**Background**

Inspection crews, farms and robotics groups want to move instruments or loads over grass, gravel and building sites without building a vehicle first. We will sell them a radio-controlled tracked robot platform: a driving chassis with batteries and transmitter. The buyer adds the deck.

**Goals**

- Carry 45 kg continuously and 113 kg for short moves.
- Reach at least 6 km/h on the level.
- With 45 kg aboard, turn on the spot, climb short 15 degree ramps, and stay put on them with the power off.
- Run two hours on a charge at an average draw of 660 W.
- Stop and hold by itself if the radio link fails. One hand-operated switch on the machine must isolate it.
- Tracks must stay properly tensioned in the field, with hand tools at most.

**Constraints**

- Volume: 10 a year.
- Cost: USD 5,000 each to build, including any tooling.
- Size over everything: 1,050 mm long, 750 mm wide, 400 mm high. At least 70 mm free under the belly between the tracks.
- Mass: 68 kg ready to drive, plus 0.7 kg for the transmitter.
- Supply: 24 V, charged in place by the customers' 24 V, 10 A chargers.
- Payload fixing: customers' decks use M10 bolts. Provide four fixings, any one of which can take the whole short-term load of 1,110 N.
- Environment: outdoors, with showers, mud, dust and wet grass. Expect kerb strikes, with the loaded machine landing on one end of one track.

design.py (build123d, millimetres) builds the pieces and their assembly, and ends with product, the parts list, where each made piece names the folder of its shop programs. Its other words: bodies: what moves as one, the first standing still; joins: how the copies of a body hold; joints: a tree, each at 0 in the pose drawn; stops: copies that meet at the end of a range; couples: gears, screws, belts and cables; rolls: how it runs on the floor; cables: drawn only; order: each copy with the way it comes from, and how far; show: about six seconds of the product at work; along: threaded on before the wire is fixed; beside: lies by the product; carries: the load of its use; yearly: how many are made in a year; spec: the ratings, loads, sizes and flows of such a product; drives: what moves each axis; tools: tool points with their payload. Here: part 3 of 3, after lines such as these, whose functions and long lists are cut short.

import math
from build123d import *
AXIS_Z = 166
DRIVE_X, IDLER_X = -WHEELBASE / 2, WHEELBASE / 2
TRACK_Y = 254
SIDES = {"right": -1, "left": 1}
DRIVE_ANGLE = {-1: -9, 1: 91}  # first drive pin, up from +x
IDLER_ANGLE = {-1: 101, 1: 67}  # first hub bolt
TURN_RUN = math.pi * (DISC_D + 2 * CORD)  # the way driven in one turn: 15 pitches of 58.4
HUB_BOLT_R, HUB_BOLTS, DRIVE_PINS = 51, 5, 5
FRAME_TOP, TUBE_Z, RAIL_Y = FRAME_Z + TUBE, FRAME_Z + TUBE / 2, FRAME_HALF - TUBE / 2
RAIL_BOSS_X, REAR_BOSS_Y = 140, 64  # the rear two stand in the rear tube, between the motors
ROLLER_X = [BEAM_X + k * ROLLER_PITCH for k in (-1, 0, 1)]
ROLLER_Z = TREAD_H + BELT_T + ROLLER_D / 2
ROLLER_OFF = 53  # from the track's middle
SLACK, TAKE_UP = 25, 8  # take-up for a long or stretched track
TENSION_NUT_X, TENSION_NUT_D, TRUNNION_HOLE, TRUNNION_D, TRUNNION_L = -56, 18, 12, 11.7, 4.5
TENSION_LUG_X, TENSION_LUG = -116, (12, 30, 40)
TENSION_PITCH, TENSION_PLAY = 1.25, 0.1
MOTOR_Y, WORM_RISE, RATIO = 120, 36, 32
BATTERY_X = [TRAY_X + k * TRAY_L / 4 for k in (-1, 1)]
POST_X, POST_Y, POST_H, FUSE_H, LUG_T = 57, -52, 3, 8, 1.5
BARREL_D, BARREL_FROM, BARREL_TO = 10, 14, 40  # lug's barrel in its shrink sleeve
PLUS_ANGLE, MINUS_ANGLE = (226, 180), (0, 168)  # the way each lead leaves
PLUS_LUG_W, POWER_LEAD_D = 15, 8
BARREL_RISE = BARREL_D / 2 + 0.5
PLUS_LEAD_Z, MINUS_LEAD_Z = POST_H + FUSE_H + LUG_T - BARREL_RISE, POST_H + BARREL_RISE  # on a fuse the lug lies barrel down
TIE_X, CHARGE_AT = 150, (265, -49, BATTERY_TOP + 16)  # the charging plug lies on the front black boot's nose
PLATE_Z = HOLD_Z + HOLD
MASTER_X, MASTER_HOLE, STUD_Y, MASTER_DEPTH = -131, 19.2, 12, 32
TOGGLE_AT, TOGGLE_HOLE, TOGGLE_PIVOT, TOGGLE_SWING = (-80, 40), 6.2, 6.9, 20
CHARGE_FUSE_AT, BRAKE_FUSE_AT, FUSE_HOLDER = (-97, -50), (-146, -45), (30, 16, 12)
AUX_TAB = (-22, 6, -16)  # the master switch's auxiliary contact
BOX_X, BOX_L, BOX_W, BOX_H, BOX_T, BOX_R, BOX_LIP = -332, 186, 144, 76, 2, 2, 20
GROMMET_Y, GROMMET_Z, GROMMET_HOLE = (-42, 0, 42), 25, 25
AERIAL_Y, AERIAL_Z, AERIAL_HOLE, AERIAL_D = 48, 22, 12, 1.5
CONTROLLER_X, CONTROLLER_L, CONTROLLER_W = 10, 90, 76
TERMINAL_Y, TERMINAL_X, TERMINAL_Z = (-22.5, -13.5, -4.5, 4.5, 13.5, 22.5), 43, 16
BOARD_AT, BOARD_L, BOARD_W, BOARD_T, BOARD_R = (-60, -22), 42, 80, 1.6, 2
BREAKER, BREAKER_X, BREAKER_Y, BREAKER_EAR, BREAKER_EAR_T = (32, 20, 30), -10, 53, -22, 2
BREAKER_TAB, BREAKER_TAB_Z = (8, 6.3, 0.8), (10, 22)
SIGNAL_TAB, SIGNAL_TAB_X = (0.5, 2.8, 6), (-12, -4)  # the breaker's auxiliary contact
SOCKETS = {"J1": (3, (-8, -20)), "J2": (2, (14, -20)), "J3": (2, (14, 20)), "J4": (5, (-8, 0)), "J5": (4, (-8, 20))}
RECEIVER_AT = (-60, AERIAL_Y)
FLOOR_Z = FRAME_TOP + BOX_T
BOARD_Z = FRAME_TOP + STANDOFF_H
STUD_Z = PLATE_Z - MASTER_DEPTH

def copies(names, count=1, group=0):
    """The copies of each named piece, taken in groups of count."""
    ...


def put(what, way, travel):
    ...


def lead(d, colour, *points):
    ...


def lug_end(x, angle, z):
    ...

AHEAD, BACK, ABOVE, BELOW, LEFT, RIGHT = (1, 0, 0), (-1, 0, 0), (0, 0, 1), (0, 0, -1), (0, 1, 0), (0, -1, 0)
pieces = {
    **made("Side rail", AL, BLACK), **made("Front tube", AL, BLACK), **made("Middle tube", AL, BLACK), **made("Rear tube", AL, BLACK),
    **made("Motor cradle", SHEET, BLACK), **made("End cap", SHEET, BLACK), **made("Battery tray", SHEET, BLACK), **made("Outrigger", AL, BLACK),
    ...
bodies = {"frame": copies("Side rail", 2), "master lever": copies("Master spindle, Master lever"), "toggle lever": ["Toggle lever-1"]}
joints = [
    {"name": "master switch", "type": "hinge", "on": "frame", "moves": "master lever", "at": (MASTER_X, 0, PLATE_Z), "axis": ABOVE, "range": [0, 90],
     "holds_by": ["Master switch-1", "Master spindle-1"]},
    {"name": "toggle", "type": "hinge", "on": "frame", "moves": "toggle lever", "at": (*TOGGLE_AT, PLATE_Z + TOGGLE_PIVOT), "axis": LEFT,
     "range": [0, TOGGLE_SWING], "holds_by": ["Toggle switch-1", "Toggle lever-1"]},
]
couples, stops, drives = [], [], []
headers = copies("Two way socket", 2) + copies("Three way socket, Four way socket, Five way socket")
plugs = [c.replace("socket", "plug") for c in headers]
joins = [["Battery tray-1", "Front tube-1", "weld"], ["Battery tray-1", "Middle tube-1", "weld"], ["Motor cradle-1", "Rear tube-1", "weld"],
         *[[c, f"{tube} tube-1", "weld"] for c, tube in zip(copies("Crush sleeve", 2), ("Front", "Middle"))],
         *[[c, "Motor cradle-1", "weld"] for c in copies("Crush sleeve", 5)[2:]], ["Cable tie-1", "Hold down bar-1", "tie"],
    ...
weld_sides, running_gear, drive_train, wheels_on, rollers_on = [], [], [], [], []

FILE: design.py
for k, (side, s) in enumerate(SIDES.items()):
    n, out, inward = k + 1, (0, s, 0), (0, -s, 0)
    rail, beam, band, drive_disc, idler_disc = f"Side rail-{n}", f"Roller beam-{n}", f"Track-{n}", f"Drive disc-{n}", f"Idler disc-{n}"
    outer_cheek, inner_cheek = copies("Cheek plate", 2, k)
    drive_pins, pin_clips = copies("Drive pin", 5, k), copies("Pin circlip", 10, k)
    bodies[f"{side} drive wheel"] = (copies("Drive disc, Output shaft, Key, Thrust washer, Drive hub, Shaft washer, Shaft nut", 1, k)
                                     + copies("Hub sleeve, Hub washer, Hub bolt, Hub nut", 5, k) + drive_pins + pin_clips)
    bodies[f"{side} armature"] = [f"Armature-{n}"]
    bodies[f"{side} carriage"] = (copies("Cheek plate, Clamp sleeve, Clamp bolt, Clamp washer, Clamp lock washer, Clamp nut, Idler bearing inner", 2, k) + copies(
        "Idler axle, Axle spacer, Axle washer, Axle nut, Tension nut, Tie sleeve, Tie bolt, Tie nut, Inner sleeve, Axle circlip", 1, k))
    bodies[f"{side} tension screw"] = [f"Tension screw-{n}", *copies("Collar nut", 2, k)]
    bodies[f"{side} idler"] = [idler_disc, *copies("Idler hub, Outer sleeve, Bore circlip", 1, k), *copies("Idler bearing outer", 2, k),
                               *copies("Hub sleeve, Hub washer, Hub bolt, Hub nut", 5, k + 2)]
    joints += [
        {"name": f"{side} drive", "type": "hinge", "on": "frame", "moves": f"{side} drive wheel", "at": (DRIVE_X, s * TRACK_Y, AXIS_Z), "axis": LEFT},
        {"name": f"{side} armature", "type": "hinge", "on": "frame", "moves": f"{side} armature", "at": (DRIVE_X, s * MOTOR_Y, AXIS_Z + WORM_RISE), "axis": AHEAD},
        {"name": f"{side} tension screw", "type": "hinge", "on": "frame", "moves": f"{side} tension screw", "at": (IDLER_X + TENSION_LUG_X, s * RAIL_Y, AXIS_Z),
         "axis": AHEAD, "range": [-TAKE_UP * 360 / TENSION_PITCH, SLACK * 360 / TENSION_PITCH]},
        {"name": f"{side} tension", "type": "slide", "on": "frame", "moves": f"{side} carriage", "at": (IDLER_X + TENSION_NUT_X, s * RAIL_Y, AXIS_Z), "axis": AHEAD,
         "range": [-SLACK, TAKE_UP], "holds_by": [outer_cheek, rail]},  # it slides only with the two clamp bolts eased
        {"name": f"{side} idler", "type": "hinge", "on": f"{side} carriage", "moves": f"{side} idler", "at": (IDLER_X, s * TRACK_Y, AXIS_Z), "axis": LEFT},
    ]
    stops += [{"joint": f"{side} tension", "at": at, "between": [f"Clamp sleeve-{2 * n}", rail]} for at in (-SLACK, TAKE_UP)]
    couples += [
        {"follows": f"{side} armature", "drive": f"{side} drive", "ratio": RATIO, "between": [f"Armature-{n}", f"Output shaft-{n}"], "unit": True},
        {"follows": f"{side} idler", "drive": f"{side} drive", "between": [idler_disc, drive_disc], "belt": band},
        {"follows": f"{side} tension", "drive": f"{side} tension screw", "ratio": -TENSION_PITCH / 360, "between": [f"Tension nut-{n}", f"Tension screw-{n}"]},
    ]
    # At 14 A the motor takes 336 W and gives 250 W; the worm passes 76% of that, 190 W, which is 13.5 N m at 135 rpm.
    # The peak is four times that, at the controller's limit of 60 A. Above 19 N m the 20 A breaker limits the time.
    drives += [{"joint": f"{side} drive", "by": [f"{side.title()} gear case-1", f"Output shaft-{n}"], "rated": 13.5, "peak": 54, "speed": 810, "brake": True}]
    for r in range(6):
        name = f"{side} {('rear', 'middle', 'front')[r // 2]} {('outer', 'inner')[r % 2]} roller"
        bodies[name] = copies("Roller", 1, 6 * k + r) + copies("Roller bush", 2, 6 * k + r)
        joints += [{"name": name, "type": "hinge", "on": "frame", "moves": name, "axis": LEFT,
                    "at": (ROLLER_X[r // 2], s * (TRACK_Y + ROLLER_OFF * (-1) ** r), ROLLER_Z)}]
        couples += [{"follows": name, "drive": f"{side} drive", "between": [bodies[name][0], drive_disc], "belt": band}]
    joins += [*[[c, host, "weld"] for c in copies("Outrigger", 2, k) for host in (rail, beam)], *[[c, beam, "weld"] for c in copies("Axle block", 3, k)],
              *[[c, rail, "weld"] for c in [f"Tension lug-{n}", *copies("Front tube, Middle tube, Rear tube")]],
              *[[f"End cap-{n}", host, "weld"] for host in ("Rear tube-1", rail, "Motor cradle-1")], [f"Tube plug-{n}", "Front tube-1", "press"],
              *[[c, f"Idler hub-{n}", "press"] for c in copies("Idler bearing outer", 2, k)],
              *[[c, inner_cheek, "press"] for c in copies("Clamp nut", 2, k)], *[[c, drive_disc, "press"] for c in drive_pins],
              [f"Seat pad-{n}", "Battery tray-1", "glue"], [f"Bar pad-{n}", "Hold down bar-1", "glue"]]

    weld_sides += [{"group": f"{side} side", "steps": [
        {"put": [rail]}, put(copies("Outrigger", 2, k), out, 60), put([beam], out, 60), put(copies("Axle block", 3, k), BELOW, 30),
        put([f"Tension lug-{n}"], ABOVE, 30)]}]
    running_gear += [put(copies("Roller axle", 3, k), out, 160), put(copies("Set screw", 3, k), BELOW, 30)]
    for r in range(6 * k, 6 * k + 6):
        way, other = (inward, out) if r % 2 else (out, inward)
        rollers_on += [{"group": f"roller {r + 1}", "steps": [{"put": [f"Roller-{r + 1}"]}, put([f"Roller bush-{2 * r + 1}"], way, 15),
                                                             put([f"Roller bush-{2 * r + 2}"], other, 15)]},
                       put([f"@roller {r + 1}"], way, 40), put([f"Roller shim-{r + 1}"], way, 10), put([f"Roller circlip-{r + 1}"], way, 10)]
    running_gear += [
        {"group": f"{side} inner cheek", "steps": [{"put": [inner_cheek]}, put(copies("Clamp nut", 2, k), inward, 10)]},
        put([f"@{side} inner cheek"], ABOVE, 80), put(copies("Axle spacer, Tension nut, Tie sleeve", 1, k) + copies("Clamp sleeve", 2, k), out, 70),
        put([outer_cheek], out, 12), put([f"Idler axle-{n}"], out, 100), put(copies("Clamp washer", 2, k), out, 10), put(copies("Clamp lock washer", 2, k), out, 10),
        put(copies("Clamp bolt", 2, k) + [f"Tie bolt-{n}"], out, 85), put([f"Tie nut-{n}"], inward, 15),
        put([f"Axle washer-{n}"], inward, 30), put([f"Axle nut-{n}"], inward, 30),
        put(copies("Tension washer", 2, k), ABOVE, 40), *[put([c], ABOVE, 40) for c in copies("Collar nut", 2, k)], put([f"Tension screw-{n}"], BACK, 90),
        {"group": f"{side} idler hub", "steps": [
            {"put": [f"Idler hub-{n}"]}, put(copies("Idler bearing inner, Idler bearing outer", 1, 2 * k), out, 55),
            put(copies("Inner sleeve, Outer sleeve", 1, k), out, 45), put(copies("Idler bearing inner, Idler bearing outer", 1, 2 * k + 1), out, 25),
            put([f"Bore circlip-{n}"], out, 12)]},
        put([f"@{side} idler hub"], out, 60), put([f"Axle circlip-{n}"], out, 12)]
    gearmotor = ([f"{side.title()} gear case-1"] + copies("Output shaft, Output seal, Armature, Motor can, Brush bell, Motor brake, Brake lever", 1, k)
                 + copies("Output bearing", 2, k) + copies("Armature bearing", 3, k))
    drive_train += [
        put(gearmotor, ABOVE, 150), put(copies("Motor washer", 4, k), BELOW, 10), put(copies("Motor lock washer", 4, k), BELOW, 10),
        put(copies("Motor bolt", 4, k), BELOW, 30), put([f"Thrust washer-{n}"], out, 60),
        put([f"Key-{n}"], (math.cos(math.radians(DRIVE_ANGLE[s])), 0, math.sin(math.radians(DRIVE_ANGLE[s]))), 15),
        put([f"Drive hub-{n}"], out, 60), put([f"Shaft washer-{n}"], out, 25), put([f"Shaft nut-{n}"], out, 25),
        *[{"group": c.lower(), "steps": [{"put": [c]}, put([clip], inward, 60)]} for c, clip in zip(drive_pins, pin_clips[::2])],
        {"group": f"{side} drive disc", "steps": [
            {"put": [drive_disc]}, *[put([f"@{c.lower()}"], out, 60) for c in drive_pins], put(pin_clips[1::2], inward, 35)]}]
    for group, disc, angle in ((k, f"@{side} drive disc", DRIVE_ANGLE[s]), (k + 2, idler_disc, IDLER_ANGLE[s])):
        wheels_on += [put([disc], out, 60), put(copies("Hub sleeve", 5, group), out, 30), put(copies("Hub washer", 5, group), out, 10),
                      put(copies("Hub bolt", 5, group), out, 50)]
        for b, nut in enumerate(copies("Hub nut", 5, group)):
            a = math.radians(angle - s * b * 360 / HUB_BOLTS)
            wheels_on += [{"put": [nut], "path": [(0, -s * 24, 0), (30 * math.cos(a), 0, 30 * math.sin(a))]}]

transmitter = copies("Transmitter, Transmitter eye") + copies("Transmitter gimbal, Transmitter stick", 2) + copies("Transmitter toggle", 5)
# Set screws, plate screws and the rear rod's upper end go in with threadlocker, which has no join
order = [
    {"put": ["Middle tube-1"]}, *weld_sides, put(["@right side"], RIGHT, 40), put(["@left side"], LEFT, 40), put(["Front tube-1"], AHEAD, 40),
    {"group": "rear tube", "steps": [{"put": ["Rear tube-1"]}, put(["End cap-1"], RIGHT, 20), put(["End cap-2"], LEFT, 20)]},
    put(["@rear tube"], BACK, 40), put(["Battery tray-1"], BELOW, 50), put(["Motor cradle-1"], BACK, 40),
    put(copies("Crush sleeve", 5) + copies("Load boss", 4), ABOVE, 60), put(["Tube plug-1"], RIGHT, 20), put(["Tube plug-2"], LEFT, 20),
    *running_gear,
    {"group": "board", "steps": [{"put": ["Brake board-1"]}, put(headers, ABOVE, 10)]},
    {"group": "box", "steps": [
        {"put": ["Box base-1"]}, put(copies("Clinch nut", 10), BELOW, 8), put(copies("Standoff", 4), BELOW, 15),
        put(["Box side-1"], RIGHT, 20), put(["Box side-2"], LEFT, 20),
        put(copies("Grommet", 3), AHEAD, 10), put(["Aerial grommet-1"], BACK, 10),
        put(copies("Controller sink, Controller board, Controller terminals, Controller fan"), ABOVE, 90), put(copies("Controller screw", 4), ABOVE, 90),
        {"put": ["@board"], "path": [(0, 0, 45), (15, 0, 0), (0, 0, 40)]}, put(copies("Board screw", 4), ABOVE, 80),
        {"put": ["Receiver-1"], "path": [(0, 0, 50), (15, 0, 0), (0, 0, 40)]}]},
    put(["@box"], ABOVE, 60), put(copies("Box bolt", 3), ABOVE, 150), put(copies("Box washer", 3), BELOW, 20), put(copies("Box nut", 3), BELOW, 20),
    put(copies("Motor breaker", 2), ABOVE, 90), put(copies("Breaker screw", 2), ABOVE, 90),
    *drive_train, *wheels_on, *rollers_on,
    {"put": copies("Track", 2), "in_place": "wound"},  # each is endless: it goes on with the idler drawn back and its disc unbolted
    put(copies("Seat pad", 2), ABOVE, 240), *[put([c], ABOVE, 240) for c in copies("Battery", 2)],
    put(copies("Terminal fuse", 2), ABOVE, 30), put(copies("Plus lug, Cable lug", 2), ABOVE, 30), put(copies("Insulating bush", 2), ABOVE, 30),
    put(copies("Lug washer", 4), ABOVE, 30), put(copies("Lug lock washer", 4), ABOVE, 30),
    put(copies("Plus bolt, Lug bolt", 2), ABOVE, 30), put(copies("Red boot, Black boot", 2), ABOVE, 40),
    {"group": "switches", "steps": [
        {"put": ["Switch plate-1"]}, put(copies("Master switch, Master spindle"), BELOW, 40), put(["Master nut-1"], ABOVE, 40),
        put(["Master lever-1"], ABOVE, 20),
        put(copies("Toggle switch, Toggle lever"), BELOW, 25), put(["Toggle nut-1"], ABOVE, 25),
        put(copies("Cable lug", 2, 1), BELOW, 15), put(copies("Lug washer", 2, 2), BELOW, 15), put(copies("Lug lock washer", 2, 2), BELOW, 15),
        put(copies("Lug bolt", 2, 1), BELOW, 20), put(["Lug boot-1"], RIGHT, 25), put(["Lug boot-2"], LEFT, 25),
        put(copies("Charge fuse, Brake fuse"), BELOW, 15)]},
    {"group": "hold-down", "steps": [
        {"put": ["Hold down bar-1"]}, put(["Bar insert-1"], BACK, 50), put(copies("Bar pad", 2), BELOW, 10),
        put(["@switches"], ABOVE, 60), put(copies("Plate screw", 2), ABOVE, 40), put(["Hold down rod-2"], BELOW, 50)]},
    put(["@hold-down"], ABOVE, 260), put(["Rod washer-4"], AHEAD, 40), put(["Rod nut-1"], AHEAD, 40), put(["Hold down rod-1"], ABOVE, 260),
    put(copies("Rod washer", 2), BELOW, 20), put(copies("Rod locknut", 2), BELOW, 20), put(["Rod washer-3"], ABOVE, 30), put(["Rod locknut-3"], ABOVE, 30),
    put(plugs, ABOVE, 70), put(["Charge plug-1"], ABOVE, 20),
    {"put": ["Cable tie-1", *copies("Relief tie", 3)], "in_place": "tied"},
    {"group": "cover", "steps": [{"put": ["Box cover-1"]}, put(["Box gasket-1"], BELOW, 30), put(copies("Cover spacer", 4), BELOW, 30)]},
    {"put": ["@cover"], "path": [(0, 0, 5), (-200, 0, 0)]}, put(copies("Cover screw", 4), ABOVE, 20),
    put(transmitter, RIGHT, 100),
]

# Rails:
#   24 V, 60 Ah: two lithium batteries in series, a 125 A terminal fuse on each, 16 mm2 leads; master switch 125 A; controller 2 x 60 A.
#   24 V, 1 A, 0.33 mm2: from the battery side of the master switch through a 3 A fuse, the switch's auxiliary contact and the toggle
#     to the brake board (J1), and back by J4 to the controller's 0 V. The motors cannot feed this rail once the master switch is open.
#   Charging, 24 V 10 A: from the plug through a 15 A fuse to the battery side of the master switch, back from the controller's minus; 1.5 mm2.
#     Both fuses' tails and the charging return are crimped in with the 16 mm2 leads.
#   5 V, 0.1 A: from the controller through the brake board (J4) and the toggle (J1) to the receiver (J5).
# Loads:
#   Right and left motor, 14 A rated, limited to 60 A: controller channels 1 and 2, two 6 mm2 leads and a 20 A thermal breaker each.
#   Right and left brake, 24 V 0.5 A: the brake board's transistor output, J2 and J3 with flywheel diodes, a two-core lead each.
#   Receiver: throttle and steering pulses to the brake board (J5), which sends them on to the controller (J4) only while both coils draw current.
#   The fan is the controller's own. There are no encoders.
# Stops:
#   The brake board closes the brakes 0.5 s after the stick is centred, and at once when the pulses or the controller's ready signal fail;
#     it opens them again only after the stick has been centred.
#   The ready signal reaches the board (J4) through both breakers' auxiliary contacts in series, 0.33 mm2: a tripped breaker closes the brakes too.
#   Master switch and toggle each cut the brake board's supply: the brakes close, and the controller, left without pulses, stops the motors.
#   The master switch then parts the controller from the batteries.
WALL_X, WALL_Z = BOX_X + BOX_L / 2, FRAME_TOP + GROMMET_Z
BEND_X = -150  # from here the leads run straight back over the rear tube, between the rear fixings
SWITCH_LUG_Y, SWITCH_LUG_Z = STUD_Y + BARREL_TO, STUD_Z - BARREL_RISE
PAST_BOOT_X, PAST_BOOT = (-10, -32), (-16.5, 327.5)  # the negative lead passes over the rear red boot's corner, the charging pair under it


def terminal(k, rise=0):
    return (BOX_X + CONTROLLER_X + TERMINAL_X, TERMINAL_Y[k], FLOOR_Z + TERMINAL_Z + rise), BACK


def through_wall(y, rise=0):
    return [((x, y, WALL_Z + rise), BACK) for x in (BEND_X, WALL_X)]


def fuse_end(at, way, end):
    """Where a lead that runs along way enters (-1) or leaves (1) a fuse holder."""
    reach = end * FUSE_HOLDER[0] / 2
    return (at[0] + reach * way[0], at[1] + reach * way[1], PLATE_Z - FUSE_HOLDER[2] / 2), way


def aux_tab(s):
    return (MASTER_X + AUX_TAB[0], s * AUX_TAB[1], PLATE_Z + AUX_TAB[2]), LEFT


def breaker_tab(s, k, way):
    return (BOX_X + BREAKER_X + BREAKER[0] / 2 + BREAKER_TAB[0], s * BREAKER_Y, FLOOR_Z + BREAKER_TAB_Z[k]), way


def signal_tab(s, k, way):
    return (BOX_X + BREAKER_X + SIGNAL_TAB_X[k], s * BREAKER_Y, FLOOR_Z + BREAKER[2] + SIGNAL_TAB[2]), way


def plug_top(name):
    x, y = SOCKETS[name][1]
    return (BOX_X + BOARD_AT[0] + x, BOARD_AT[1] + y, BOARD_Z + BOARD_T + 9.8), BELOW

cables = [
    lead(POWER_LEAD_D, "red", lug_end(BATTERY_X[0] - POST_X, PLUS_ANGLE[0], PLUS_LEAD_Z), ((-98, -103, 302), (-1, 0, -0.3)),
         ((MASTER_X, -SWITCH_LUG_Y, SWITCH_LUG_Z), LEFT)),
    lead(POWER_LEAD_D, "red", ((MASTER_X, SWITCH_LUG_Y, SWITCH_LUG_Z), LEFT), ((-131, 80, 264), BELOW), ((-128, 52, 236), RIGHT), ((-118, 14, 200), (0, -0.3, -1)),
         *through_wall(4.2), terminal(3)),
    lead(POWER_LEAD_D, "black", lug_end(BATTERY_X[0] + POST_X, MINUS_ANGLE[0], MINUS_LEAD_Z), (lug_end(BATTERY_X[1] - POST_X, PLUS_ANGLE[1], PLUS_LEAD_Z)[0], AHEAD)),
    lead(POWER_LEAD_D, "black", lug_end(BATTERY_X[1] + POST_X, MINUS_ANGLE[1], MINUS_LEAD_Z), ((195, -17.5, 311), BACK), ((TIE_X, -17.5, 311), BACK),
         ((70, -21, 318), (-1, 0, 0.15)), *[((x, *PAST_BOOT), BACK) for x in PAST_BOOT_X],
         ((-84, -17, 315), (-1, 0, -0.4)), ((-112, -20, 280), BELOW), ((-119, -9, 200), (0, -0.1, -1)), *through_wall(-4.2), terminal(2)),
    *[lead(5, colour, ((x, s * 97, 240.7), (0, -s * 0.2, 1)), ((x - 22, s * 86, 260), (-0.9, -s * 0.4, 0)), ((x - 40, s * y, 215), BELOW),
           *through_wall(s * y, -3), end)
      for s, k in ((-1, 1), (1, 4)) for colour, x, y, end in (("red", -84, 45, breaker_tab(s, 1, BACK)), ("black", -77, 39, terminal(k)))],
    *[lead(5, "red", breaker_tab(s, 0, AHEAD), ((-267, s * 55, 152), AHEAD), ((-251, s * 39, 151), (0, -s, 0)), terminal(k)) for s, k in ((-1, 0), (1, 5))],
    *[lead(4, "black", ((-8, s * MOTOR_Y, 243), ABOVE), ((-40, s * 112, 268), BACK), ((-108, s * 96, 270), (-0.9, -s * 0.4, 0)), ((-134, s * 56, 205), BELOW),
           *through_wall(s * 44, 4), ((-289, s * 52, 185), BACK), ((-351, y, 200), (-1, -s * 0.4, 0)), plug_top(name))
      for s, y, name in ((-1, -48, "J2"), (1, 14, "J3"))],
    lead(4, "black", ((*TOGGLE_AT, PLATE_Z - 13), BACK), ((-104, 38, 295), BELOW), ((-112, 34, 205), BELOW), *through_wall(39, 4),
         ((-289, 25, 206), (-1, -0.4, 0)), ((-374, -32, 206), (-1, -0.4, 0)), plug_top("J1")),
    lead(2, "black", ((MASTER_X - 3, -SWITCH_LUG_Y, SWITCH_LUG_Z + 2), RIGHT), ((-140, -76, 308), ABOVE), fuse_end(BRAKE_FUSE_AT, LEFT, -1)),
    lead(2, "black", fuse_end(BRAKE_FUSE_AT, LEFT, 1), aux_tab(-1)),
    lead(2, "black", aux_tab(1), ((MASTER_X, 42, PLATE_Z - 13), AHEAD), ((TOGGLE_AT[0] - 4.7, TOGGLE_AT[1] + 2.4, PLATE_Z - 13), AHEAD)),
    lead(3, "grey", ((BOX_X + CONTROLLER_X - 40, 0, FLOOR_Z + 18.6), ABOVE), ((-381, -11, 184), (-0.87, -0.5, 0)), plug_top("J4")),
    lead(1.5, "grey", ((BOX_X + CONTROLLER_X - 40, 7, FLOOR_Z + 18.6), ABOVE), ((-357, 38, 192), (0.2, 1, 0)), signal_tab(1, 0, BELOW)),
    lead(1.5, "grey", signal_tab(1, 1, ABOVE), *[((-346, y, 194), RIGHT) for y in (38, -38)], signal_tab(-1, 1, BELOW)),
    lead(1.5, "grey", signal_tab(-1, 0, ABOVE), ((-365, -24, 194), (-0.9, 0.4, 0)), plug_top("J4")),
    lead(3, "grey", ((BOX_X + RECEIVER_AT[0] + 12, AERIAL_Y, FLOOR_Z + 21), ABOVE), ((-390, 20, 188), (-0.4, -0.9, 0)), plug_top("J5")),
    lead(AERIAL_D, "grey", ((BOX_X + RECEIVER_AT[0] - 10, AERIAL_Y, FLOOR_Z + 13), ABOVE), ((BOX_X - BOX_L / 2 + 8, AERIAL_Y, FRAME_TOP + AERIAL_Z), BACK),
         ((BOX_X - BOX_L / 2 - 32, AERIAL_Y, FRAME_TOP + AERIAL_Z), BACK)),
    *[lead(2.4, "black", *[((CHARGE_AT[0] - dx, CHARGE_AT[1] + dy, CHARGE_AT[2] + 4.5), BACK) for dx in (0, 11)],
           ((224, y / 2 - 29, 332.5), (-0.95, 0.2, 0.2)), ((195, y, 333.5), (-0.85, 0.5, 0)),
           ((TIE_X + 4, -14, z), BACK), *[((x, -14, z - 9), BACK) for x in PAST_BOOT_X], *rest)
      for dy, y, z, rest in (
          (2, -34, 324, [fuse_end(CHARGE_FUSE_AT, BACK, -1)]),
          (-2, -44, 321, [((-100, -42, 302), (-0.5, -0.7, -0.5)), ((-140, -66, 268), BELOW), ((-132, -4, 195), BELOW), *through_wall(0, 6.5), terminal(2, 5)]))],
    lead(2.4, "black", fuse_end(CHARGE_FUSE_AT, BACK, 1), ((-126, -68, 308), BELOW), ((MASTER_X, -SWITCH_LUG_Y, SWITCH_LUG_Z + 3.5), LEFT)),
]

product = {
    "name": "Tracked robot platform",
    "yearly": 10,
    "pieces": pieces,
    "bodies": bodies,
    "joins": joins,
    "joints": joints,
    "stops": stops,
    "couples": couples,
    "drives": drives,
    # It is sold without a deck: the user's stands on posts in the four bosses, any one of which takes the whole payload.
    "tools": [{"on": "Load boss-1", "at": (RAIL_BOSS_X, -RAIL_Y, FRAME_TOP), "payload_kg": 45}],
    "carries": [{"on": copies("Load boss", 4), "newtons": 1110}],  # the short-term payload of 113 kg
    "cables": cables,
    "order": order,
    "beside": transmitter,
    "rolls": {"along": AHEAD, "wheels": []},
    "show": [{"move": {"right drive": 360, "left drive": 360, "roll": TURN_RUN}, "seconds": 2},
             {"move": {"right drive": 0, "left drive": 0, "roll": 0}, "seconds": 2},
             {"move": {"right drive": 360, "left drive": -360}, "seconds": 1.5},
             {"move": {"master switch": 90}, "seconds": 0.5}],
    "spec": {"grams": 68000 + 700, "volts": 24, "watts": 660, "run_hours": 2},
}
